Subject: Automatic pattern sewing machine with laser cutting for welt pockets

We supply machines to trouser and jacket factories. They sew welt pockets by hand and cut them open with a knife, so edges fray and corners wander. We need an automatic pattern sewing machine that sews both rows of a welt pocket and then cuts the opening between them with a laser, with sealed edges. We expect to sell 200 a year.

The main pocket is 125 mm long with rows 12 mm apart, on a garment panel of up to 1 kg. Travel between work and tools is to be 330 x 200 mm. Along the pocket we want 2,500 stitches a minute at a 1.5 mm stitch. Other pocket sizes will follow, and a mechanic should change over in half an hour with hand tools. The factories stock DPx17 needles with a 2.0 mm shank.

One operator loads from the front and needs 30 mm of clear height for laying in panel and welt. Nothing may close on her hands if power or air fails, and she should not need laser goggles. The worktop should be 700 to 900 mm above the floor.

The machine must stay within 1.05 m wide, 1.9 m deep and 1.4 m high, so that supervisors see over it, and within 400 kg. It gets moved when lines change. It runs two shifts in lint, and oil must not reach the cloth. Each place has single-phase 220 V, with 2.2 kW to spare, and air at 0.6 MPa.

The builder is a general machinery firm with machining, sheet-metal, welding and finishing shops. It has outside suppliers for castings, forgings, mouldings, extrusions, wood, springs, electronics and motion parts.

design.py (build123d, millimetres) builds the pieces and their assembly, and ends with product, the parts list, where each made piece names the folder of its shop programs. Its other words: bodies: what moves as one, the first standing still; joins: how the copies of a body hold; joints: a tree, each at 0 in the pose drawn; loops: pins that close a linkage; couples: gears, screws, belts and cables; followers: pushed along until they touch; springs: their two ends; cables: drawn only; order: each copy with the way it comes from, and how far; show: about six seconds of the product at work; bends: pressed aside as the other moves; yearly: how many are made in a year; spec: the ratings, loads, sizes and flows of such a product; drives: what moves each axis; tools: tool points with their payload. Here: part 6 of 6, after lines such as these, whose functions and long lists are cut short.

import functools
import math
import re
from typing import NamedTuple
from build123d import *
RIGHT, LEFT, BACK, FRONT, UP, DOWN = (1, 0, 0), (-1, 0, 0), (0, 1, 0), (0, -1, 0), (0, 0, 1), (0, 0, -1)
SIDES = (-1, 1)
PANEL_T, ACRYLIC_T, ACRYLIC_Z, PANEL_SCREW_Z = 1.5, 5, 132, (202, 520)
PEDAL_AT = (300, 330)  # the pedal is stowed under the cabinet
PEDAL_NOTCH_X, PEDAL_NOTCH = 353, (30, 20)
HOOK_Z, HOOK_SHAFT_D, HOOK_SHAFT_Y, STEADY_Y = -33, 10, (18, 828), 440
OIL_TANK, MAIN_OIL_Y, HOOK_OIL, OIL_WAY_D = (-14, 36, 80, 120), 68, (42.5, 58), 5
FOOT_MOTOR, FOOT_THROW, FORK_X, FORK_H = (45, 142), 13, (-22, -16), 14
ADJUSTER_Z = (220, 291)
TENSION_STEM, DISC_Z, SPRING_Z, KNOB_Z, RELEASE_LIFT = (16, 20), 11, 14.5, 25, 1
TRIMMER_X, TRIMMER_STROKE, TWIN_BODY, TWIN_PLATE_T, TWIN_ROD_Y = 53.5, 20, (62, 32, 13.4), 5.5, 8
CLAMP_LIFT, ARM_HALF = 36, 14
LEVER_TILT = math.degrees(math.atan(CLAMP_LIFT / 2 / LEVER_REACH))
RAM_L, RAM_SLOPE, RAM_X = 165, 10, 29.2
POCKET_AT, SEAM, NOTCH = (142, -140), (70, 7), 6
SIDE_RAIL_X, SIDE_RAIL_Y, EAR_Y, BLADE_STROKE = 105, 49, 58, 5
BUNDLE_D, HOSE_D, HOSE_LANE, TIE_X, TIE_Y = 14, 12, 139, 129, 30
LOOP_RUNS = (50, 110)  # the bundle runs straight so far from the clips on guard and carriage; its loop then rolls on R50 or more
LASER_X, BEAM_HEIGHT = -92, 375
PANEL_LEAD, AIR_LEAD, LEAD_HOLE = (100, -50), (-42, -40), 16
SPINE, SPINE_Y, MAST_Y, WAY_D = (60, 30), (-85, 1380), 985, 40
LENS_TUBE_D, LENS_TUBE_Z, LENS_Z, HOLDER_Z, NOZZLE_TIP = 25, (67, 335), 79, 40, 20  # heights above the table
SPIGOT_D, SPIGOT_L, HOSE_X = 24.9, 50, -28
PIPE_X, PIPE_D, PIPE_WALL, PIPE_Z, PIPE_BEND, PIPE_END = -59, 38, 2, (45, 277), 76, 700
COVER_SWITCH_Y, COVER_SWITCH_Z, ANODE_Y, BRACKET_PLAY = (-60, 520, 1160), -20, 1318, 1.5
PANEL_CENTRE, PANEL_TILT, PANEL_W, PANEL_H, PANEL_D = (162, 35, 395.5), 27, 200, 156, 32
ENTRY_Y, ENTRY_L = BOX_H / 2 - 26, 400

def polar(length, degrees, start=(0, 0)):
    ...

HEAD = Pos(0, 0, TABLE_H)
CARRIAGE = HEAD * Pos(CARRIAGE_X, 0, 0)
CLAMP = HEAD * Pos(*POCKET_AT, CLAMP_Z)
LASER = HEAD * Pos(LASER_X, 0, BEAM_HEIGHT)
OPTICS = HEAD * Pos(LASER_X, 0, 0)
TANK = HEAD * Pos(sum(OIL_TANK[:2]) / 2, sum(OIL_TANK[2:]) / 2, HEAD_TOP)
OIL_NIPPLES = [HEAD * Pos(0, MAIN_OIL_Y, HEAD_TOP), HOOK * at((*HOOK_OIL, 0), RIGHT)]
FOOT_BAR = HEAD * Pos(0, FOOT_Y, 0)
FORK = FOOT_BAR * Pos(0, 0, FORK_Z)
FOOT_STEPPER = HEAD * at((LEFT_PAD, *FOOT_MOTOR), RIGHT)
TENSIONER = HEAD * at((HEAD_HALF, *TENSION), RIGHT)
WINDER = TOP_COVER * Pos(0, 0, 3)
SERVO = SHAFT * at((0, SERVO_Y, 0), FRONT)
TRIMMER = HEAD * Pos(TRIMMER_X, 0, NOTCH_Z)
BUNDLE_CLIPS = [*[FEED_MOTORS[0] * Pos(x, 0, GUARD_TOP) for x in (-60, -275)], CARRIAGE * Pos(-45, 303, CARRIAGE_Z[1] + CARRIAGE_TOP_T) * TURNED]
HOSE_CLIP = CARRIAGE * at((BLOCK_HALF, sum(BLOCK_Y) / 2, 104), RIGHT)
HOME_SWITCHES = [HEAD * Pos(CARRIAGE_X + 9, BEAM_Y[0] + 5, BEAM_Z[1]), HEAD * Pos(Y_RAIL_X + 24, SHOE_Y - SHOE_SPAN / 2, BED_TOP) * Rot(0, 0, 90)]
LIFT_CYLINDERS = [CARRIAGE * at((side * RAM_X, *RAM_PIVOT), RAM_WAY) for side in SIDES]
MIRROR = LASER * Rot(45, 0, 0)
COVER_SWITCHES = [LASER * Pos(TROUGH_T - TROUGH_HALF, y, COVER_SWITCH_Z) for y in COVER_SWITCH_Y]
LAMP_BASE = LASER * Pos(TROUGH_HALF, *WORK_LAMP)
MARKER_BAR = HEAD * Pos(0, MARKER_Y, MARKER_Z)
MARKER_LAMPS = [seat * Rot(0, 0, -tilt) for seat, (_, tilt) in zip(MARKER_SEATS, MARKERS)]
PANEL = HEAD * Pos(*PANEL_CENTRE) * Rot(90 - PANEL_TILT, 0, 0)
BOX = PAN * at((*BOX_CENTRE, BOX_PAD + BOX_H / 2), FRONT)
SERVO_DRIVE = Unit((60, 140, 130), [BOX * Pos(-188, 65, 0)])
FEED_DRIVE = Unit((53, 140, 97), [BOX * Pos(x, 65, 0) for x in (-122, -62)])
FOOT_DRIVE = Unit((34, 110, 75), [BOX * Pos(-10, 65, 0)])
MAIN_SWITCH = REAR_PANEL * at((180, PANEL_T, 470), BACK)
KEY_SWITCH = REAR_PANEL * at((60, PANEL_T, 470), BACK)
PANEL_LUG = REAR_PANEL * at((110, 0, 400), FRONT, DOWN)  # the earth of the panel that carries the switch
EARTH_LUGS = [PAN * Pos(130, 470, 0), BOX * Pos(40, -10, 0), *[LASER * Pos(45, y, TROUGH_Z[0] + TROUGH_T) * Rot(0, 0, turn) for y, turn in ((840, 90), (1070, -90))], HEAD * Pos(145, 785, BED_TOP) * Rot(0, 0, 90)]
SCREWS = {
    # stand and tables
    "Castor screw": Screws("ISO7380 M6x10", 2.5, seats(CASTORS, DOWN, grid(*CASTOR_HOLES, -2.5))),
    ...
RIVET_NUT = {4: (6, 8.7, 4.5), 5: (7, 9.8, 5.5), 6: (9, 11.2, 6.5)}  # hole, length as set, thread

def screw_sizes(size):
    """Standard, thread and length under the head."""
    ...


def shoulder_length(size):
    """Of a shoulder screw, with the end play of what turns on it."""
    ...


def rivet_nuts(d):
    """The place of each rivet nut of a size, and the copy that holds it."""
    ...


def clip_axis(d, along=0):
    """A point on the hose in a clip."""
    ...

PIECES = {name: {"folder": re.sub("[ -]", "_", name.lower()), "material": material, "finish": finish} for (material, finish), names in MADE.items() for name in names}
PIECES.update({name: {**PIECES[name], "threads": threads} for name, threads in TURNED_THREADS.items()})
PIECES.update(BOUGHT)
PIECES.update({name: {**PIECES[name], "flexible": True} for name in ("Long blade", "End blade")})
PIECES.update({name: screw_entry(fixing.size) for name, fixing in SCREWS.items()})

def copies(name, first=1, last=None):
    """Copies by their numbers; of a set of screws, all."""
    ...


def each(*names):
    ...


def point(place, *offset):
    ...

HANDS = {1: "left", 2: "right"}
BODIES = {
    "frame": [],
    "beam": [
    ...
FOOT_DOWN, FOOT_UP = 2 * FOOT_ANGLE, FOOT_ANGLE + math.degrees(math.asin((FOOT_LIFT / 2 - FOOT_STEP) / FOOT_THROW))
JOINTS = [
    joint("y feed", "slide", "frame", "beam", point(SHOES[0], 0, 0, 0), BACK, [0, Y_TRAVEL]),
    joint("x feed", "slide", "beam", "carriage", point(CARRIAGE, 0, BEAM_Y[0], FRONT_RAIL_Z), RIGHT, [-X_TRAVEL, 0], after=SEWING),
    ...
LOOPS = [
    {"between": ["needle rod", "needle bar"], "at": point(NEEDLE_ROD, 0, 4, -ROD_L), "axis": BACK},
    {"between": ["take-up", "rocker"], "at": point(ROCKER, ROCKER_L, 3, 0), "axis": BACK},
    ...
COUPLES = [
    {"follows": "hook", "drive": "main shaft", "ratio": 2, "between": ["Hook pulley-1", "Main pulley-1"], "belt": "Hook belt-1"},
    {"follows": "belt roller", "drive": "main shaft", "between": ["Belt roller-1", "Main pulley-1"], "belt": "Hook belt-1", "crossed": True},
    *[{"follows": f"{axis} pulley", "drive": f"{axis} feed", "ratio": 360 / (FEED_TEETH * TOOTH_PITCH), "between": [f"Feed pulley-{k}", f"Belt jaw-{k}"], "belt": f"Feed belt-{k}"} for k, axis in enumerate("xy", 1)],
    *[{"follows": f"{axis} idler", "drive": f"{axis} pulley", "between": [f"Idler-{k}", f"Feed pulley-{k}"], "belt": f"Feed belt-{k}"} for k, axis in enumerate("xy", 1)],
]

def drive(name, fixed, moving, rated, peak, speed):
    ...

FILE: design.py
DRIVES = [
    drive("y feed", "Feed motor-2", "Feed motor shaft-2", 280, 530, 500),
    drive("x feed", "Feed motor-1", "Feed motor shaft-1", 280, 530, 500),
    drive("clamp lift", "Lift cylinder-1", "Lift ram-1", 330, 400, 120),  # both cylinders together, at 0.6 MPa through levers of 45 to 66
    drive("front blade", "Front blade cylinder-1", "Blade ram-1", 50, 68, 40),  # at 0.6 MPa a 12 bore pushes with 68, and pulls past its 6 rod with 51
    drive("rear blade", "Rear blade cylinder-1", "Blade ram-2", 50, 68, 40),
    drive("release", "Tension body-1", "Release washer-1", 8, 12, 50),
    drive("trimmer", "Twin cylinder-1", "Twin rods-1", 18, 34, 400),
    drive("main shaft", "Servo motor-1", "Servo shaft-1", 2.4, 7.2, 2800 * 6),
    drive("foot crank", "Foot motor-1", "Foot motor shaft-1", 0.6, 1, 2400),
]


def joined(how, first, *others):
    return [[first, other, how] for other in each(*others)]


JOINS = [
    *joined("weld", "Sill-1", "Side sill-1", "Side sill-2", "Post-1", "Post-2", "Castor plate-1", "Castor plate-2", "Floor pan"),
    *joined("weld", "Sill-2", "Side sill-1", "Side sill-2", "Post-3", "Post-4", "Castor plate-3", "Castor plate-4", "Floor pan"),
    *joined("weld", "Top rail-1", "Side rail-1", "Side rail-2", "Post-1", "Post-2", "Deck"),
    *joined("weld", "Top rail-2", "Side rail-1", "Side rail-2", "Post-3", "Post-4", "Deck"),
    *joined("weld", "Side rail-1", *copies("Bearer", 1, 3)),
    *joined("weld", "Side rail-2", *copies("Bearer", 1, 3)),
    *joined("weld", "Deck-1", *copies("Bearer", 1, 3), *copies("Table post", 1, 4)),
    *joined("weld", "Table arm-1", "Table post-1", "Table post-2"),
    *joined("weld", "Table arm-2", "Table post-3", "Table post-4"),
    *joined("weld", "Mast-1", "Mast foot", "Mast cap"),
    *joined("weld", "Control box-1", "Box end-1", "Box end-2"),
    *joined("weld", "Front trough-1", "Bulkhead-1"),
    *joined("weld", "Rear trough-1", "Bulkhead-2"),
    *[[host, f"M{d} rivet nut-{k}", "crimp"] for d in RIVET_NUT for k, (_, host) in enumerate(rivet_nuts(d), 1)],
    # Bought bushes, bearings and dowels have their nominal sizes; their own tolerance gives the interference
    *joined("press", "Arm-1", "Main bush", "Upper bush", "Lower bush-1", "Lower bush-2", "Main bearing-2", "Hook bearing", *copies("Pillar", 1, 6)),
    *joined("press", "Bed-1", "Hook bush-1", "Hook bush-2", "Column dowel", "Diamond pin", *copies("Bed dowel", 1, 4), *copies("Drain plug", 1, 4)),
    ["Steady-1", "Hook bush-3", "press"],
    ["Bearing carrier-1", "Main bearing-1", "press"],
    ["Upper bush-1", "Oil cap-1", "press"],
    ["Needle bar-1", "Thread ring-1", "press"],
    *joined("press", "Rocker-1", "Rocker bush-1", "Rocker bush-2"),
    *[[f"Blade bar-{k}", f"Cam pin-{k}", "press"] for k in HANDS],
    *joined("tie", "Clamp frame-1", "Cable tie-1", "Cable tie-2"),
    *joined("press", "Needle rod-1", "Needle bearing-1", "Wrist bearing"),
    ["Take-up lever-1", "Needle bearing-2", "press"],
    ["Slider-1", "Slider pin-1", "press"],
    ["Face cover-1", "Face plug-1", "press"],
    ["Marker bar-1", "Bar cap-1", "press"],
    *joined("clamp", "Duct-1", "Duct clip-1", "Duct clip-2"),
    ["Duct spout-1", "Duct-1", "press"],  # pushed on, and squeezed by its clip
    ["Mast foot-1", "Mast sleeve-1", "press"],
    ["Spine-1", "Mast sleeve-2", "press"],
    ["Pipe clamp-1", "Hose sleeve-1", "press"],
    ["Top cover-1", "Eyelet-1", "glue"],
    ["Front strip-1", "Grip facing-1", "glue"],
    ["Rear strip-1", "Grip facing-2", "glue"],
    ["Feed plate-1", "Shim-1", "glue"],
    ["Shim-1", "Glide film-1", "glue"],
    ["Feed plate-1", "Template-1", "glue"],
    ["Rear table-1", "Rear table skin-1", "glue"],
    ["Mirror plate-1", "Mirror-1", "glue"],
    *joined("glue", "Laser tube-1", "Tube cap-1", "Tube cap-2"),
    *joined("glue", "Touch panel-1", "Screen", "Key strip"),
    *joined("glue", "Key strip-1", "Orange key-1", "Orange key-2", "Blue key", "Green key"),
    ["Meter-1", "Meter display-1", "glue"],
    *joined("glue", "Lamp base-1", "Gooseneck", "Lamp magnet"),
    ["Gooseneck-1", "Lamp head-1", "glue"],

    ["Front trough-1", "Lamp magnet-1", "magnet"],
    *joined("press", "Laser tube-1", "Liner-1", "Liner-2", "Anode boot"),
    *[[f"Saddle cap-{k}", f"Liner-{k}", "clamp"] for k in HANDS],
    ["Front plate-1", "Meter-1", "snap"],
]


# The order of assembly


def way_in(way, travel, then=None):
    """then: one more straight move outward, or a list of them."""
    moves = then if isinstance(then, list) else [then]
    return {"path": [list(Vector(way) * travel), *map(list, moves)]} if then else {"from": list(way), "travel": travel}


def put(way, travel, *names, then=None):
    return {"put": each(*names), **way_in(way, travel, then)}


def first(*names):
    return {"put": each(*names)}


def flat(*steps):
    return [step for some in steps for step in (some if isinstance(some, list) else [some])]


def group(name, way, travel, *steps, then=None):
    return [{"group": name, "steps": flat(*steps)}, {"put": [f"@{name}"], **way_in(way, travel, then)}]


def driven(name, start=1, last=None, clear=2, then=None):
    """The steps that drive a set of screws, one for each direction."""
    size, grip, where, sunk = SCREWS[name]
    ways = {}
    for k in range(start, (last or len(where)) + 1):
        ways.setdefault(tuple(round(n, 4) for n in Plane(where[k - 1]).z_dir), []).append(f"{name}-{k}")
    return [put(way, screw_sizes(size)[2] + shoulder_length(size) + clear, *names, then=then) for way, names in ways.items()]


def set_nuts(*hosts, travel=15, then=None):
    """The steps that set the rivet nuts of some copies, one for each direction."""
    ways = {}
    for d in RIVET_NUT:
        for k, (place, host) in enumerate(rivet_nuts(d), 1):
            if host in hosts:
                ways.setdefault(tuple(round(n, 4) for n in Plane(place).z_dir), []).append(f"M{d} rivet nut-{k}")
    return [put(way, travel, *names, then=then) for way, names in ways.items()]


def in_place(how, *names):
    """Belts are slipped over their pulleys, grommets squeezed in, and duct and flow valve pushed onto spouts and hoses"""
    return {"put": each(*names), "in_place": how}


def way_of(place):
    return list(Plane(place).z_dir)


STAND_STEPS = [
    first("Sill"), put(BACK, 50, "Side sill-1", "Side sill-2"), put(BACK, 50, "Sill-2"), put(DOWN, 20, *copies("Castor plate", 1, 4)), put(UP, 20, "Floor pan"),
    put(UP, 20, *copies("Post", 1, 4)), put(UP, 20, "Top rail-1", "Top rail-2"), put(UP, 60, "Side rail-1", "Side rail-2"), put(UP, 60, *copies("Bearer", 1, 3)),
    put(UP, 20, "Deck"), put(UP, 20, *copies("Table post", 1, 4)), put(UP, 20, "Table arm-1", "Table arm-2"),
    *[put(DOWN, 20, f"Castor fork-{k}", f"Castor wheel-{k}") for k in range(1, 5)], driven("Castor screw"), in_place("opened", *copies("Deck grommet", 1, 4)),
    set_nuts("Deck-1", *copies("Post", 1, 4)), set_nuts("Floor pan-1", then=(0, -1000, 0)),
]
ARM_STEPS = [
    first("Arm"), put(FRONT, 110, "Main bush"), put(FRONT, 75, "Rocker pin"), driven("Rocker pin screw", clear=6), put(DOWN, 35, "Lower bush-1", "Lower bush-2"), put(BACK, 20, "Main bearing-2", "Hook bearing"), put(BACK, 10, *copies("Pillar", 1, 6)),
    group("bearing carrier", UP, 95, first("Bearing carrier"), put(FRONT, 30, "Main bearing-1")), driven("Carrier screw"),
    group("crankshaft", FRONT, 890, first("Main shaft"), put(FRONT, 20, "Crank"), driven("Crank screw")),
    group("take-up lever", RIGHT, 90, first("Take-up lever"), put(FRONT, 10, "Needle bearing-2")),
    group("rocker", FRONT, 60, first("Rocker"), put(FRONT, 10, "Rocker bush-1", "Rocker bush-2")), driven("Rocker screw"), put(FRONT, 80, "Crank pin"), driven("Crank pin screw"),
    group("needle rod", FRONT, 55, first("Needle rod"), put(FRONT, 10, "Needle bearing-1", "Wrist bearing")), driven("Rod screw"),
    put(UP, 70, "Upper bush"), put(FRONT, 55, "Bar clamp"), put(UP, 210, "Needle bar"), driven("Bar clamp screw"), put(DOWN, 5, "Thread ring"), put(UP, 6, "Oil cap"),
    group("foot motor", LEFT, 50, first("Foot motor", "Foot motor shaft"), put(RIGHT, 20, "Foot crank"), driven("Foot crank screw"), driven("Fork pin")), driven("Foot motor screw"),
    put(FRONT, 70, "Foot fork"), put(FRONT, 20, "Foot spring"), put(UP, 215, "Foot bar"), driven("Fork screw"),
    group("adjuster", UP, 45, first("Adjuster"), put(DOWN, 50, "Adjuster nut")),
    put(FRONT, 20, "Foot"), driven("Foot screw"), put(DOWN, 15, "Needle"), driven("Needle screw"),
    put(FRONT, 10, "Face cover"), driven("Face cover screw"), put(FRONT, 10, "Face plug"), put(FRONT, 10, "Thread guide"), driven("Thread guide screw"),
    put(RIGHT, 24, "Tension body", "Check spring"), *[put(RIGHT, 33, part) for part in ("Tension disc-1", "Tension disc-2", "Release washer")], put(RIGHT, 30, "Tension spring"), put(RIGHT, 20, "Tension knob"),
    put(RIGHT, 20, "Take-up guard"), driven("Guard screw"), put(UP, 12, "Thread post-1", "Thread post-2", "Spool pin"),
    put(UP, 10, "Top cover"), driven("Top cover screw"), put(UP, 10, "Eyelet"), put(UP, 10, "Bobbin winder"), driven("Winder screw"),
    put(UP, 10, "Oil nipple-1"), put(UP, 10, "Oil tank"), driven("Oil tank screw"),
]


def feed_drive(k):
    return [
        first(f"Feed motor-{k}", f"Feed motor shaft-{k}"), put(UP, 40, f"Motor bracket-{k}"), *driven("Feed motor screw", 4 * k - 3, 4 * k),
        put((LEFT, FRONT)[k - 1], 6, f"Feed key-{k}"), put(UP, 35, f"Feed pulley-{k}"), *driven("Feed pulley screw", k, k),
    ]


def idler_unit(k):
    return [first(f"Idler bracket-{k}"), put(UP, 10, f"Idler-{k}"), *driven("Idler screw", k, k)]


HEAD_STEPS = [
    first("Bed"), *[group(f"jack {k}", DOWN, 25, first(f"Jack-{k}"), put(UP, 30, f"Jack nut-{k}")) for k in range(1, 5)], put(FRONT, 100, "Hook bush-1"), put(BACK, 20, "Hook bush-2"),
    put(UP, 15, "Column dowel", "Diamond pin", *copies("Bed dowel", 1, 4)), put(DOWN, 10, *copies("Drain plug", 1, 4)), put(RIGHT, 10, "Oil nipple-2"),
    group("steady", UP, 20, first("Steady"), put(FRONT, 35, "Hook bush-3")), driven("Steady screw"),
    put(UP, 20, "Y rail-1", "Y rail-2"), driven("Y rail screw"), put(FRONT, 160, "Y carriage-2", "Y carriage-4"), put(FRONT, 90, "Y carriage-1", "Y carriage-3"),
    put(UP, 12, "Buffer-3", "Buffer-4"), put(UP, 10, "Home switch-2"), driven("Home switch screw", 3, 4),
    group("y motor", UP, 170, *feed_drive(2)), group("y idler", UP, 20, *idler_unit(2)), driven("Y drive screw"),
    put(UP, 10, "Shoe-1", "Shoe-2"), driven("Shoe screw"), put(LEFT, 20, "Y belt grip"), driven("Y grip screw"), in_place("threaded", "Feed belt-2"), put(BACK, 70, "Belt jaw-2"), driven("Jaw screw", 5, 8),
    put(UP, 50, "Belt guard-2"), driven("Belt guard screw", 3, 4), put(UP, 10, "Earth lug-5"), driven("Bed earth screw"),
    group("arm", UP, 40, *ARM_STEPS), driven("Column bolt"),
    put(UP, 30, "Hook collar"), put(BACK, 830, "Hook shaft"), driven("Collar screw"), put(FRONT, 70, "Hook", "Hook basket", "Bobbin", "Bobbin case"), driven("Hook screw", clear=20, then=(0, -90, 0)),
    put(LEFT, 40, "Position finger"), driven("Finger screw"),
    group("trimmer", RIGHT, 80, first("Twin cylinder", "Twin rods"), put(LEFT, 10, "Moving knife"), driven("Moving knife screw")), driven("Twin cylinder screw", clear=20, then=(0, -80, 0)),
    group("needle plate", UP, 8, first("Needle plate"), put(DOWN, 5, "Fixed knife"), driven("Fixed knife screw")), driven("Needle plate screw"),
    put(BACK, 60, "Thrust washer"), put(BACK, 60, "Main pulley"), driven("Main pulley screw"), put(BACK, 32, "Hook pulley"), driven("Hook pulley screw"), in_place("threaded", "Hook belt"),
    put(BACK, 40, "Roller hub", "Belt roller"), driven("Roller bolt"), put(BACK, 30, "Coupling"), put(BACK, 10, "Motor plate"), driven("Pillar bolt"),
    put(BACK, 40, "Servo motor", "Servo shaft"), driven("Servo screw"), driven("Coupling screw"), put(BACK, 30, "Handwheel"), driven("Handwheel screw"), put(UP, 320, "Belt hood"), put(LEFT, 10, "Hood side"), driven("Hood screw"),
]
BEAM_STEPS = [
    first("Beam"), put(FRONT, 10, "X rail-1"), put(UP, 10, "X rail-2"), driven("X rail screw"), put(RIGHT, 165, "X carriage-1", "X carriage-3"), put(RIGHT, 90, "X carriage-2", "X carriage-4"),
    put(UP, 12, "Buffer-1", "Buffer-2"), put(UP, 10, "Home switch-1"), driven("Home switch screw", 1, 2),
    group("x motor", DOWN, 60, *feed_drive(1)), driven("X drive screw"), group("x idler", DOWN, 60, *idler_unit(1)), put(UP, 5, "M6 washer-1", "M6 washer-2"), driven("X idler screw"), in_place("threaded", "Feed belt-1"),
    put(DOWN, 10, "Standoff-9", "Standoff-10"), put(DOWN, 10, "Motor cover"), driven("Motor cover screw"),
]


def long_blade(k):
    return group(f"long blade {k}", UP, 30, first(f"Blade bar-{k}"), put(UP, 10, f"Cam pin-{k}"), put(DOWN, 10, f"Long blade-{k}"), driven("Long blade screw", 5 * k - 4, 5 * k, 16))


CLAMP_STEPS = [
    first("Clamp frame"), put(UP, 10, "Front strip", "Rear strip"), driven("Strip screw"), put(DOWN, 5, "Grip facing-1", "Grip facing-2"), put(UP, 10, "Edge stop"), driven("Edge stop screw"),
    put(UP, 10, "End rail-1", "End rail-2"), driven("End rail screw"), put(LEFT, 22, "End carriage-1"), put(RIGHT, 22, "End carriage-2"),
    put(UP, 10, *copies("Blade rail", 1, 4)), driven("Side rail screw"), put(UP, 10, "Blade cam-1", "Blade cam-2"), put(UP, 20, "End blade-1", "End blade-2"), driven("End blade screw"),
    put(FRONT, 40, "Blade carriage-1", "Blade carriage-2"), put(BACK, 40, "Blade carriage-3", "Blade carriage-4"), long_blade(1), long_blade(2), driven("Ear screw"), driven("Frame corner screw"),
    put(UP, 10, "Front blade cylinder", "Blade ram-1"), put(UP, 10, "Rear blade cylinder", "Blade ram-2"), driven("Blade cylinder screw"),
    put(UP, 20, "Drive lug-1"), put(UP, 20, "Ram spacer"), driven("Front ram screw"), put(UP, 20, "Drive lug-2"), driven("Rear ram screw"), driven("Lug screw"), in_place("tied", "Cable tie-1", "Cable tie-2"),
]
CARRIAGE_STEPS = [
    first("Clamp arm"), put(FRONT, 10, "Lift rail"), driven("Lift rail screw"), put(UP, 80, "Lift carriage-1"), put(UP, 45, "Lift carriage-2"),
    put(FRONT, 30, "Slide block"), driven("Block screw"), put(BACK, 10, "Carriage front"), driven("Clamp arm screw"),
    group("slider", FRONT, 20, first("Slider"), put(RIGHT, 70, "Slider pin")), driven("Slider screw", clear=8), put(FRONT, 5, "Wear pad"), driven("Wear pad screw"), put(FRONT, 10, "Gib", "Lower gib"), driven("Gib screw"), driven("Lower gib screw"),
    put((0, *polar(1, -LEVER_TILT)), 40, "Lift lever-1", "Lift lever-2"), driven("Lever screw"), put(LEFT, 12, "Pivot nut-1"),
    put(LEFT, 10, "Trunnion spacer-1"), put(RIGHT, 10, "Trunnion spacer-2"), put(LEFT, 20, "Lift cylinder-1", "Lift ram-1"), put(RIGHT, 20, "Lift cylinder-2", "Lift ram-2"),
    put(LEFT, 10, "Trunnion washer-1"), put(RIGHT, 10, "Trunnion washer-2"), driven("Trunnion screw"), put(LEFT, 12, "Pivot nut-2"), driven("Rod eye screw"),
    put(RIGHT, 10, "Hose clip"), driven("Carriage clip screw", 2, 2),
]
LASER_STEPS = [
    put(LEFT, 20, "Spine bracket"), put(LEFT, 40, "M6 washer-3", "M6 washer-4"), driven("Bracket bolt"),
    group("mast", UP, 20, first("Mast foot"), put(UP, 10, "Mast"), put(UP, 10, "Mast cap"), put(DOWN, 40, "Mast sleeve-1")), driven("Mast foot screw"),
    group("spine", UP, 20, first("Spine"), set_nuts("Spine-1")), driven("Spine screw"), driven("Mast cap screw"),
    group("front trough", UP, 20, first("Front trough"), put(FRONT, 10, "Bulkhead-1"), put(RIGHT, 8, "Trough grommet-1"), put(DOWN, 8, "Trough grommet-2"), set_nuts("Front trough-1", travel=170)),
    group("rear trough", UP, 20, first("Rear trough"), put(BACK, 10, "Bulkhead-2"), set_nuts("Rear trough-1", travel=170)), driven("Trough screw"),
    put(UP, 45, *copies("Cover switch", 1, 3)), driven("Cover switch screw"), put(UP, 130, "Mast sleeve-2"), put(UP, 90, "Earth lug-3", "Earth lug-4"), driven("Earth screw", 3, 4, 90),
    put(UP, 20, "Saddle-1", "Saddle-2"), driven("Saddle screw"),
    group("tube", UP, 100, first("Laser tube", "Tube cap-1", "Tube cap-2"), put(FRONT, 300, "Liner-1"), put(BACK, 300, "Liner-2"), in_place("opened", "Anode boot")), put(UP, 50, "Saddle cap-1", "Saddle cap-2"), driven("Saddle cap screw"),
    group("mirror block", UP, 20, first("Mirror block"), put(way_of(MIRROR), 5, "Mirror ring"), group("mirror", way_of(MIRROR), 10, first("Mirror plate"), put(-Vector(way_of(MIRROR)), 5, "Mirror")), driven("Mirror screw")),
    driven("Mirror block screw"),
    group("fume pipe", LEFT, 80, first("Fume pipe"), put(BACK, 80, "Pipe clip")), driven("Pipe clip screw", clear=30, then=(-80, 0, 0)),
    group(
        "lens tube", DOWN, 70, first("Lens tube"), put(DOWN, 20, "Lens"), put(DOWN, 20, "Lens ring"), put(DOWN, 15, "Lens holder"), put(DOWN, 10, "Nozzle"), put(LEFT, 8, "Air elbow"),
        put(UP, 260, "Pipe clamp"), put(UP, 20, "Hose sleeve"), driven("Pipe clamp screw", 1, 1),
    ),
    driven("Focus screw"), driven("Pipe clamp screw", 2, 2),
    put(FRONT, 55, "Shield"), driven("Shield screw"), in_place("threaded", "Flow valve"),
    group("front plate", FRONT, 50, first("Front plate"), put(FRONT, 25, "Meter", "Meter display"), put(FRONT, 50, "Stop button", "Start button"), put(BACK, 50, "Button nut-1", "Button nut-2")),
    put(BACK, 10, "Rear plate"), driven("End plate screw"), put(UP, 100, "Front cover", "Tube lid", "Rear cover"), driven("Cover screw"),
]
PANEL_STEPS = [
    put(UP, 10, "Marker spacer"),
    group("marker bar", UP, 10, first("Marker bar"), put(RIGHT, 220, "Slot nut-1", "Slot nut-3"), put(RIGHT, 125, "Slot nut-2", "Slot nut-4"), put(RIGHT, 12, "Bar cap")), driven("Marker bar screw"),
    *[put(FRONT, 12, f"Marker lamp-{k}", f"Marker knobs-{k}") for k in (1, 2)],
    put(UP, 10, "Panel bracket"), driven("Panel foot screw"),
    put(way_of(PANEL), 20, "Touch panel", "Screen", "Key strip", "Orange key-1", "Orange key-2", "Blue key", "Green key"), driven("Touch panel screw"),
    group("work lamp", RIGHT, 10, first("Lamp base", "Gooseneck", "Lamp head"), put(LEFT, 10, "Lamp magnet"), then=(0, -130, 0)),
]
CABINET_STEPS = [
    put(FRONT, 430, "Fume filter"), driven("Equipment screw", 9, 10, then=(-250, 0, 0)), put(BACK, 450, "Cooler"), driven("Equipment screw", 7, 8, then=(-250, 0, 0)),
    put(BACK, 400, "Laser supply"), driven("Equipment screw", 1, 2, then=(450, 0, 0)), put(RIGHT, 300, "Valve bank"), driven("Equipment screw", 3, 4, then=(250, 0, 0)),
    put(BACK, 250, "Regulator"), driven("Equipment screw", 5, 6, then=(180, 0, 0)), put(FRONT, 400, "Earth lug-1"), driven("Earth screw", 1, 1, then=(0, -400, 0)), put(FRONT, 260, *copies("Box pad", 1, 4)),
    group("control box", FRONT, 330, first("Control box"), put(DOWN, 10, "Box end-1"), put(UP, 10, "Box end-2"), set_nuts("Control box-1", travel=210), put(BACK, 10, "Cable entry"), driven("Cable entry screw"),
          put(FRONT, 10, *copies("Standoff", 1, 8)), put(BACK, 10, *copies("Standoff nut", 1, 8)), put(FRONT, 200, "Solenoid board", "Motion board"), driven("Circuit board screw", clear=200),
          put(FRONT, 200, "Servo drive", "Feed drive-1", "Feed drive-2", "Foot drive", "Motor supply", "Logic supply", "Switchgear"), driven("Drive screw", clear=200),
          put(FRONT, 200, "Earth lug-2"), driven("Earth screw", 2, 2, 200)),
    driven("Control box screw"), put(FRONT, 110, "Box lid"), driven("Box lid screw"),
]
ORDER = flat(
    *STAND_STEPS, group("head", UP, 260, *HEAD_STEPS),
    *[group(f"mount {k}", DOWN, 90, first(f"Mount screw-{k}"), put(UP, 22, f"Disc spring-{2 * k - 1}"), put(UP, 22, f"Disc spring-{2 * k}"), then=(0, -700, 0)) for k in range(1, 5)], *CABINET_STEPS,
    put(UP, 40, "Rear table", then=(700, 0, 0)), *LASER_STEPS, *PANEL_STEPS,
    group("table board", UP, 18, first("Table board"), put(DOWN, 10, "Beam stop"), put(DOWN, 10, "Duct spout"), driven("Spout screw"), then=(0, -440, 0)), driven("Board screw"), in_place("threaded", "Duct"), in_place("opened", "Duct clip-1", "Duct clip-2"),
    put(UP, 8, "Shoe cover-1", "Shoe cover-2", then=(0, -560, 0)), driven("Shoe cover screw"), group("x beam", UP, 12, *BEAM_STEPS, then=[(0, 170, 0), (800, 0, 0)]), driven("Beam screw", 1, 1, 34, (-400, 0, 0)), driven("Beam screw", 2, 2, 34, (400, 0, 0)),
    put(FRONT, 20, "Rear table skin", then=[(0, 0, 2.5), (0, -740, 0)]),
    put(UP, 3, "Table top", then=(0, -440, 0)), driven("Table top screw"),
    group("carriage", FRONT, 30, *CARRIAGE_STEPS), driven("Front plate screw", 1, 4, 20, (-450, 0, 0)), driven("Front plate screw", 5, 8, 20, (300, 0, 0)),
    group("carriage top", UP, 40, first("Carriage top"), put(DOWN, 10, "X belt grip"), driven("X grip screw")), driven("Top plate screw"), driven("Corner screw"), put(LEFT, 70, "Belt jaw-1"), driven("Jaw screw", 1, 4),
    group("x guard", BACK, 100, first("Belt guard-1"), set_nuts("Belt guard-1"), put(UP, 10, "Bundle clip-1", "Bundle clip-2"), driven("Guard clip screw")), driven("Belt guard screw", 1, 2),
    put(UP, 10, "Bundle clip-3"), driven("Carriage clip screw", 1, 1),
    group("feed plate", FRONT, 300, first("Feed plate"), put(UP, 5, "Template"), put(DOWN, 5, "Shim"), put(DOWN, 5, "Glide film")), driven("Feed plate screw"),
    group("clamp", FRONT, 60, *CLAMP_STEPS), driven("Frame screw"),
    put(LEFT, 10, "Side panel-1"), put(RIGHT, 10, "Side panel-2"), driven("Side panel screw"),
    group(
        "rear panel", BACK, 40, first("Rear panel"), put(BACK, 15, "Gland-1", "Gland-2"), put(FRONT, 15, "Gland nut-1", "Gland nut-2"),
        put(FRONT, 10, "Main switch"), put(BACK, 10, "Main switch front"), driven("Main switch screw"),
        put(BACK, 50, "Key switch"), put(FRONT, 50, "Button nut-3"), put(FRONT, 10, "Earth lug-6"), put(BACK, 5, "Earth washer"), driven("Panel earth screw"), put(FRONT, 10, "Earth nut"),
    ),
    driven("Rear panel screw"),
    put(FRONT, 10, "Front panel"), driven("Front panel screw"), put(FRONT, 220, "Packing foam"), put(FRONT, 400, "Foot switch"),
)


def cable(d, finish, *way, radius=None):
    """A cable through corners, each rounded; a body's name stands before the corners that it carries."""
    corners, body = [], "frame"
    for item in way:
        body, corners = (item, corners) if isinstance(item, str) else (body, [*corners, (body, Vector(item))])
    legs = [b - a for (_, a), (_, b) in zip(corners, corners[1:])]
    through = [[*corners[0], legs[0].normalized()]]
    for k, (body, corner) in enumerate(corners[1:-1]):
        before, after = legs[k : k + 2]
        room = min(before.length * (0.49 if k else 0.98), after.length * (0.49 if k < len(legs) - 2 else 0.98))
        reach = min((radius or 4 * d) * math.tan(math.radians(before.get_angle(after)) / 2), room)
        through += [[body, corner - before.normalized() * reach, before.normalized()], [body, corner + after.normalized() * reach, after.normalized()]]
    through.append([*corners[-1], legs[-1].normalized()])
    return {"d": d, "finish": finish, "through": [[body, list(place), list(heading)] for body, place, heading in through]}


def spanned(*runs):
    """One cable from fixed runs, between which it lies in a free loop."""
    return {**runs[0], "through": [place for run in runs for place in run["through"]]}


def on(place, *corners):
    return [point(place, *corner) for corner in corners]


def terminal(unit, y, k=0):
    """Where a lead meets a drive's plug, in the control box."""
    x, middle, _ = (BOX.inverse() * unit.places[k]).position
    return x + 8, middle + y, unit.size[2] + 12


def jumper(d, start, end, depth):
    """A lead that stays in the control box."""
    return cable(d, GREY_LEAD, *on(BOX, start, (*start[:2], depth), (*end[:2], depth), end))


def from_box(start, x=None, depth=176, behind=50):
    """The corners from a plug in the control box out through the slot in its back."""
    x = start[0] if x is None else x
    return on(BOX, start, (*start[:2], depth), (x, ENTRY_Y, depth), (x, ENTRY_Y, -behind))


def up_mast(x, y, low, rise=-52):
    """The corners from under the deck, up the mast and into the laser housing."""
    return [(LASER_X + x, MAST_Y + y, low), *on(LASER, (x, MAST_Y + y, rise))]


LEAD, GREY_LEAD, AIR, WATER, EARTH, OIL = "black rubber", "#6a6e70 plastic", "black plastic", "#dfe6e4 plastic", "#6aa82a plastic", "#e6d9a0 plastic"

# 220 V 16 A, from the mains cord: main switch and breaker; then cooler, fume filter and logic supply; and through the contactor the servo drive, motor supply and laser supply.
# 48 V 12.5 A, from the motor supply: two feed drives (6 A each at the motor) and the foot drive (3 A).
# 24 V 4.5 A, from the logic supply: motion board, touch panel, switches, bobbin winder, marker lamps, work lamp, safety relay, and through this the solenoid board, valves and tension release.
# 28 kV 28 mA, from the laser supply: the tube, with its return through the meter. The motion board enables it, in series with the key switch, the three cover switches and the cooler's flow switch.
# Each motor has a power lead and an encoder lead to its own drive, and each drive a pulse lead from the motion board. No motor has a brake; the foot's encoder is absolute.
# Inputs of the motion board: both pedals, both home switches, the pressure switch, and the reed switches for clamp up, clamp down, blades open and knife back. No axis starts without them.
# The stop button's two contacts drop the safety relay: the laser goes off at once, the drives brake, and 0.3 s later contactor and coils drop. The start button resets it.
# The lift's valve is bistable, and pilot check valves shut its cylinders, so the clamp stays where it is at a stop or when power or air fails. It is lifted only in the loading corner.
# Stand, rear panel, control box, bed and both troughs have an earth lead each, on a bare spot; the laser's covers and end plates are earthed through bare seats under their screws.
# Air at 0.6 MPa: regulator, then valves for lift, blades, trimmer and assist air, each switched by the solenoid board.
CABLES = [
    # supply
    cable(10, LEAD, (196, 1400, 5), (196, 1220, 5), (196, 1190, 250), (196, 960, 250), *on(MAIN_SWITCH, (0, 10, -126), (0, 10, -PANEL_T - 29.6))),
    cable(10, LEAD, *on(MAIN_SWITCH, (0, -10, -PANEL_T - 29.6), (0, -10, -80)), (369, 760, 521), *on(BOX, (204, 174, -80), (204, 174, 180), (190, -162, 180), (190, -162, 75))),
    cable(3, EARTH, *on(EARTH_LUGS[0], (18, 0, 2.6), (40, 0, 2.6), (40, 0, 380)), *on(BOX, (13, 174, 60), (13, -20, 60), (150, -20, 100), (165, -95, 100), (165, -95, 75))),
    cable(3, EARTH, *on(EARTH_LUGS[1], (18, 0, 2.6), (36, 0, 2.6), (36, -20, 50)), *on(BOX, (150, -30, 92), (158, -105, 92), (158, -105, 75))),
    cable(3, EARTH, *from_box((172, -84, 75), 82, 106, 280), (112, 960, 500), (112, 960, 660), *on(EARTH_LUGS[4], (45, 0, 2.6), (18, 0, 2.6))),
    cable(3, EARTH, *from_box((166, -142, 75), 26, 190, 250), *up_mast(12, -7, 545, -58), *on(EARTH_LUGS[2], (60, 0, 8), (30, 0, 2.6), (18, 0, 2.6))),
    cable(3, EARTH, *on(EARTH_LUGS[2], (18, -1.5, 2.6), (40, -10, 2.6)), *on(EARTH_LUGS[3], (40, 10, 2.6), (18, 0, 2.6))),
    cable(3, EARTH, *on(PANEL_LUG, (18, 0, 2.6), (50, 0, 2.6), (200, 30, 60)), *on(EARTH_LUGS[0], (45, 200, 12), (45, 14, 2.6), (18, 1.5, 2.6))),
    jumper(6, (160, -72, 75), terminal(SERVO_DRIVE, -50), 182),
    jumper(6, (160, -128, 75), (-198, -100, 25), 112),
    jumper(5, (160, -115, 75), (105, -58, 18), 96),
    cable(6, GREY_LEAD, *from_box((196, -72, 75), 196, 160, 90), (60, 620, 400), (60, 942, 400), (60, 942, 195)),
    cable(6, GREY_LEAD, *from_box((186, -100, 75), 150, 150, 70), (-20, 560, 480), (-60, 760, 380), (-115, 760, 380)),

    cable(6, GREY_LEAD, *from_box((196, -112, 75), 165, 140, 40), (-60, 460, 470), (-115, 460, 470)),
    *[jumper(5, (-198, y, 25), terminal(unit, -35, k), depth) for y, unit, k, depth in ((-130, FEED_DRIVE, 0, 150), (-145, FEED_DRIVE, 1, 160), (-160, FOOT_DRIVE, 0, 170))],
    jumper(4, (65, -58, 18), (76, 80, 21.6), 70),
    jumper(4, (80, -58, 18), (170, -155, 75), 120),
    jumper(4, (184, -84, 75), (100, -5, 17.3), 134),
    # signals in the control box
    *[jumper(4, (x, 150, 21.6), terminal(unit, -15, k), depth) for x, unit, k, depth in ((64, SERVO_DRIVE, 0, 166), (72, FEED_DRIVE, 0, 140), (80, FEED_DRIVE, 1, 130), (88, FOOT_DRIVE, 0, 120))],
    jumper(5, (112, 80, 21.6), (102, 37, 16.6), 60),
    cable(7, GREY_LEAD, *from_box((171, 39, 17.3), 100, 90, 110), (230, 540, 260), (230, 588, 260), (230, 588, 201)),
    cable(4, GREY_LEAD, *from_box((150, 80, 21.6), 125, 75, 130), (20, 640, 380), (20, 942, 380), (20, 942, 195)),
    cable(4, GREY_LEAD, (-10, 942, 195), (-10, 942, 300), (-115, 942, 300)),
    # motors and sensors
    cable(8, LEAD, *from_box(terminal(SERVO_DRIVE, 20), -185, 182, 190), (100, 952, 521), (100, 952, 900), *on(SERVO, (100, 0, -70), (54, 0, -70))),
    cable(6, LEAD, *from_box(terminal(SERVO_DRIVE, 48), -172, 168, 170), (100, 968, 500), (100, 968, 860), *on(SERVO, (100, 0, -112), (54, 0, -112))),
    *[
        cable(6, LEAD, *from_box(terminal(FEED_DRIVE, y), x, depth, 150), (205 + dx, 650, 470 - dx), (205 + dx, 650, 660), (240 + dx, 560, 640), "beam", (240 + dx, 470, 678), (240 + dx, 408, 678))
        for y, x, depth, dx in ((20, -120, 150, 0), (48, -108, 135, 12))
    ],
    *[cable(6, LEAD, *from_box(terminal(FEED_DRIVE, y, 1), x, depth, 230), (-140 + dx, 842, 470 + dx), (-140 + dx, 842, 628), (-205 + dx, 800, 650), (-205 + dx, 743, 650)) for y, x, depth, dx in ((20, -60, 150, -8), (48, -48, 135, 2))],
    cable(7, LEAD, *from_box(terminal(FOOT_DRIVE, 30), -2, 125, 260), (-132, 858, 500), (-132, 858, 1030), (-140, 160, 1030), (-140, 45, 942), *on(FOOT_STEPPER, (0, 0, -56))),
    cable(3, LEAD, *from_box((184, 150, 21.6), 60, 50, 170), (228, 655, 545), (228, 655, 680), (270, 560, 630), "beam", (293, 438, 700), (293, 438, 853), (295, 350, 853), (295, 295.5, 853), *on(HOME_SWITCHES[0], (15, -3.5, 5))),
    cable(3, LEAD, *from_box((192, 150, 21.6), 68, 44, 180), (196, 665, 500), (196, 665, 743), (150, 340, 743), *on(HOME_SWITCHES[1], (30, 0, 5), (15, 0, 5))),
    cable(4, "#d8d8c8 plastic", *from_box((178, 39, 17.3), 110, 100, 140), (90, 944, 480), (90, 944, 1030), *on(HEAD, (90, 610, 230), (64, 330, 240), (62, 110, 245), (62, 85, 261), (62, 20, 261), (78, 6, 235), (72, 6, 175)), *on(TENSIONER, (-26, 0, 4.5), (-11, 0, 4.5)), radius=13),
    cable(4, GREY_LEAD, *from_box((197, 150, 21.6), 74, 38, 120), (206, 560, 240), (206, 588, 240), (206, 588, 201)),
    cable(3, LEAD, (254, 588, 201), (254, 588, 300), (213, 686, 500), (213, 686, 640), (198, 200, 640), (198, 0, 640), (150, 0, 720), *on(TRIMMER, (96, 0, 3), (TWIN_BODY[0], 0, 3))),
    cable(3, LEAD, (262, 588, 201), (262, 588, 271), (235, 800, 271), (235, 920, 271), (250.5, 920, 271)),
    cable(7, GREY_LEAD, *from_box((184, 80, 21.6), 178, 120, 70), (422, 470, 500), (422, 180, 480), (418, 172, 240), (PEDAL_NOTCH_X, 172, 146), (PEDAL_NOTCH_X, 56, 146), (490, 56, 120), (490, 300, 60), (420, 470, 10), (PEDAL_AT[0], 470, 10), (PEDAL_AT[0], PEDAL_AT[1] + 52, 10)),
    cable(4, GREY_LEAD, *from_box((190, -78, 75), 156, 112, 200), (76, 960, 500), *on(KEY_SWITCH, (0, 0, -90), (0, 0, -45))),
    cable(3, GREY_LEAD, *on(KEY_SWITCH, (5, 0, -45), (5, 0, -75)), *up_mast(-8, -13, 500, -48), *on(COVER_SWITCHES[2], (7, -110, -10), (7, -40, 8), (7, -15, 8))),
    *[
        cable(2.5, GREY_LEAD, *on(far, (7, -15, z), (7, -50, z), (4, -100, z - 11)), *on(near, (4, 100, z - 11), (7, 50, z), (7, 15, z)))
        for near, far in zip(COVER_SWITCHES, COVER_SWITCHES[1:]) for z in (-1.5, 1.5)
    ],
    # laser housing
    cable(10, WATER, (-97, 860, 341), (-55, 860, 341), *up_mast(0, 12, 420), *on(LASER, (67, 1050, -52), (67, 1170, -52), (50, 1220, 40), (0, 1230, 74), (0, 1300, 74), (0, 1300, 36)), radius=31),
    cable(10, WATER, (-97, 890, 341), (-40, 890, 341), (-40, 940, 440), *up_mast(0, -12, 480), *on(LASER, (67, 900, -52), (67, 300, -52), (50, 250, 40), (0, 240, 74), (0, 170, 74), (0, 170, 36)), radius=31),
    cable(6, "#b42020 plastic", (30, 710, 200), (30, 670, 200), (-70, 670, 470), *up_mast(-13, 6, 500), *on(LASER, (-67, 1040, -52), (-67, 1200, -52), (-64, ANODE_Y, -40), (-64, ANODE_Y, 0), (-16, ANODE_Y, 0))),
    cable(3, LEAD, *on(LASER, (-16, 150, 0), (-50, 150, 0), (-50, -40, 38), (-20, -50, 38), (-20, -78, 38))),
    cable(5, GREY_LEAD, (0, 710, 200), (0, 680, 200), (-80, 700, 450), *up_mast(-14, -3, 520, -45), *on(LASER, (-67, 920, -40), (-67, 60, -40), (-40, -20, 30), (-8, -45, 30), (-8, -78, 30))),
    cable(6, GREY_LEAD, *from_box((196, -128, 75), 188, 128, 200), *up_mast(-5, 1, 535, -56), *on(LASER, (-67, 940, -56), (-67, 40, -56), (-43, -10, -34), (-43, -53, -34))),
    cable(4, GREY_LEAD, *on(LASER, (-43, -53, -40), (-43, -36, -40), (43, -36, -40), (43, -53, -40))),
    cable(6, "#c8ccc8 plastic", *from_box((148, 150, 21.6), 40, 60, 220), *up_mast(13, 4, 515, -55), *on(LASER, (50, 940, -55), (67, 880, -66), (67, 200, -66), (50, 140, -50), (50, *PANEL_LEAD), (130, *PANEL_LEAD)), *on(PANEL, (-60, -20, -80), (-60, -20, -PANEL_D))),
    cable(3, LEAD, *on(PANEL, (-70, -40, -PANEL_D), (-70, -40, -70)), *on(WINDER, (0, -60, 9), (0, -33, 9))),
    cable(4, "#d8d8c8 plastic", *on(LAMP_BASE, (22, 15, -10), (22, 85, -10)), *on(PANEL, (-70, -5, -70), (-70, -5, -PANEL_D))),
    cable(3, LEAD, *on(MARKER_LAMPS[0], (30, 18, 20), (30, 30, 20), (-22, 29, 8), (-22, 29, -52)), *on(PANEL, (-55, -45, -66), (-55, -45, -PANEL_D)), radius=10),
    cable(
        3, LEAD, *on(MARKER_LAMPS[1], (30, 18, 20), (30, 34, 20), (52, 34, 24), (56, -6, 26), (24, -36, 8)), *on(MARKER_BAR, (185, -23, -36), (160, -23, -28), (170, -23, 0), (180, -28, 23), (248, -26, 24), (248, 74, 24)),
        *on(PANEL, (55, -45, -116), (55, -45, -PANEL_D)), radius=14,
    ),
    # oil
    cable(4, OIL, *on(TANK, (-10, -24, 5), (-10, -28, 5)), *on(HEAD, (-17, 72, 266), (-17, 24, 265), (0, 24, 265), (0, 10, 265)), radius=12),
    cable(4, OIL, *on(TANK, (8, -24, 5), (8, -32, 5), (8, -32, 26)), *on(OIL_NIPPLES[0], (0, 0, 26), (0, 0, 10)), radius=12),
    cable(4, OIL, *on(TANK, (8, 24, 5), (8, 32, 5)), *on(HEAD, (62, 132, 267), (62, 150, 200), (72, 560, 170), (72, 606, 140), (72, 606, -54), (72, HOOK_OIL[1] + 40, -54), (72, HOOK_OIL[1], HOOK_Z)), *on(OIL_NIPPLES[1], (0, 0, 10)), radius=12),
    # air and fume
    cable(10, "#2a6ed0 plastic", (300, 1400, 5), (300, 1220, 5), (300, 1190, 250), (300, 1020, 250), (300, 970, 250)),
    cable(8, "#2a6ed0 plastic", (300, 870, 250), (300, 790, 250), (230, 760, 160), (230, 705, 160)),
    cable(6, AIR, (218, 692, 213), (218, 692, 330), *up_mast(4, 0, 455, -66), *on(LASER, (-67, 900, -67), (-67, 80, -67), (AIR_LEAD[0], 10, -50), (*AIR_LEAD, -50), (*AIR_LEAD, -130)), *on(OPTICS, (-29, -6, 220), (-29, -6, 184))),
    cable(6, AIR, *on(OPTICS, (-29, -6, 146), (-29, -6, 130), (HOSE_X, 0, 105), (HOSE_X, 0, 72))),
    *[cable(4, AIR, (230 + side * 12, 666, 213), (230 + side * 12, 666, 300), (205 + side * 3, 682, 500), (205 + side * 3, 682, 630 + side * 4), (190, 200, 630 + side * 4), (190, side * TWIN_ROD_Y, 630 + side * 4), (145, side * TWIN_ROD_Y, 720), *on(TRIMMER, *[(TWIN_BODY[0] + x, side * TWIN_ROD_Y, TWIN_BODY[2] / 2) for x in (28, 4)])) for side in SIDES],
    spanned(  # one loop rolls on the deck with the Y feed, the other over the beam with the X feed
        cable(BUNDLE_D, LEAD, (230, 614, 213), (230, 614, 330), (222, 675, 480), (222, 675, 670), (222, 760, 670), radius=43),
        cable(BUNDLE_D, LEAD, "beam", (300, 560, 670), (272, 462, 670), (272, 462, 859), *on(BUNDLE_CLIPS[0], clip_axis(BUNDLE_D, 26)), *on(BUNDLE_CLIPS[1], clip_axis(BUNDLE_D, -LOOP_RUNS[0])), radius=43),
        cable(BUNDLE_D, LEAD, "carriage", *on(BUNDLE_CLIPS[2], clip_axis(BUNDLE_D, LOOP_RUNS[1]), clip_axis(BUNDLE_D, -70))),
    ),
    cable(
        HOSE_D, LEAD, "carriage", *on(BUNDLE_CLIPS[2], clip_axis(BUNDLE_D, -70), clip_axis(BUNDLE_D, -110)), *on(HOSE_CLIP, clip_axis(HOSE_D, 60), clip_axis(HOSE_D, -24)),
        "clamp", *on(CLAMP, (HOSE_LANE, 84, 44), (HOSE_LANE, 58, HOSE_D / 2), (HOSE_LANE, -52, HOSE_D / 2), (130, -80, 22)), radius=37,  # tied down where it passes under foot and nozzle
    ),
    *[
        cable(4, AIR, "carriage", *on(CARRIAGE, (side * (14 + 9 * k), 286, 86), (side * (RAM_X + 10 * k), 262, 102)), f"{hand} barrel", *on(place, *way), radius=13)
        for side, hand, place in zip(SIDES, HANDS.values(), LIFT_CYLINDERS)
        for k, way in enumerate(([(0, 22, 0), (0, 22, 15)], [(side * 10, 22, 0), (side * 10, 22, 45), (0, 22, 70), (0, 22, 87)]))
    ],
    *[cable(4, AIR, "clamp", *on(CLAMP, (130, -80, 22 - side * 2), (150, -116 + side * 9, 16), (127, -116 + side * 9, 16)), radius=12) for side in SIDES],
    *[cable(4, AIR, "clamp", *on(CLAMP, (HOSE_LANE + 3, 56 + side * 3, 14), (152, 94 - side * 9, 16), (127, 94 - side * 9, 16)), radius=12) for side in SIDES],
    cable(38, "#3a3c3e plastic", *on(OPTICS, (PIPE_X, PIPE_END, PIPE_Z[1])), (-151, 850, 1077), (-215, 900, 800), (-215, 900, 461), (-215, 530, 461), radius=118),
]


def under(tool_x, x, y):
    """The feed's place that has a point of the pocket under needle or laser."""
    return {"x feed": tool_x - POCKET_AT[0] - x, "y feed": -POCKET_AT[1] - y}


def move(seconds, values):
    return {"move": values, "seconds": seconds}


BLADES_IN, BLADES_OUT = ({"front blade": stroke, "rear blade": stroke} for stroke in (BLADE_STROKE, 0))
STITCHES = [(-side * SEAM[0] * x, side * SEAM[1]) for side in SIDES for x in (-1, 0, 1)] + [(-SEAM[0], -SEAM[1])]
SLIT = SEAM[0] - 1 - NOTCH
TURNS, TRIM_FROM, TRIM_TO = 360 * len(STITCHES), -75, 55
SHOW = [
    move(0.15, BLADES_IN), move(0.35, {"clamp lift": -CLAMP_LIFT}), move(0.4, {**BLADES_OUT, "y feed": -POCKET_AT[1]}),
    *[
        step for k, stitch in enumerate(STITCHES, 1)
        for step in (move(0.2, {**under(0, *stitch), "foot crank": FOOT_UP}), move(0.18, {"main shaft": min(360 * k, TURNS + TRIM_FROM), "foot crank": FOOT_DOWN}))
    ],
    move(0.1, {"trimmer": TRIMMER_STROKE, "release": RELEASE_LIFT}), move(0.12, {"trimmer": 0, "main shaft": TURNS + TRIM_TO}), move(0.1, {"main shaft": TURNS, "release": 0}), move(0.1, {"foot crank": 0}),
    move(0.3, under(LASER_X, -SLIT - NOTCH, -NOTCH)), *[move(0.06, under(LASER_X, -x, y)) for x, y in ((SLIT, 0), (SLIT + NOTCH, NOTCH), (SLIT, 0))],
    move(0.45, under(LASER_X, SLIT, 0)), *[move(0.06, under(LASER_X, x, y)) for x, y in ((SLIT + NOTCH, NOTCH), (SLIT, 0), (SLIT + NOTCH, -NOTCH))],
    move(0.7, {"x feed": 0, "y feed": -POCKET_AT[1]}), move(0.35, {"y feed": 0}), move(0.35, {"clamp lift": 0}),
]

product = {
    "name": "Laser pocket-welting pattern sewer 3020",
    "yearly": 200,
    "pieces": PIECES,
    "bodies": BODIES,
    "joins": JOINS,
    "joints": JOINTS,
    "loops": LOOPS,
    "couples": COUPLES,
    "followers": [{"joint": "foot", "between": ["Foot fork-1", "Fork pin-1"], "toward": -1}],
    "bends": [[f"{blade}-{k}", "Shim-1"] for blade in ("Long blade", "End blade") for k in HANDS],
    "drives": DRIVES,
    "tools": [{"on": "Clamp frame-1", "at": point(CLAMP, 0, 0, 0), "payload_kg": 1}],
    "springs": [
        {"copy": "Foot spring-1", "from": ["foot", point(FORK, 0, 0, FORK_H / 2)], "to": ["frame", point(FOOT_BAR, 0, 0, ADJUSTER_Z[0])]},
        {"copy": "Tension spring-1", "from": ["release", point(TENSIONER, 0, 0, SPRING_Z)], "to": ["frame", point(TENSIONER, 0, 0, KNOB_Z)]},
    ],
    "cables": CABLES,
    "order": ORDER,
    "show": SHOW,
    "spec": {
        "grams": 350000,
        "volts": 220,
        "watts": 2200,
        "flows": [{"of": "air", "bar": 1, "in": point(OPTICS, HOSE_X, 0, HOLDER_Z + 30), "out": point(OPTICS, 0, 0, NOZZLE_TIP + 1), "bore": 2}],
    },
}
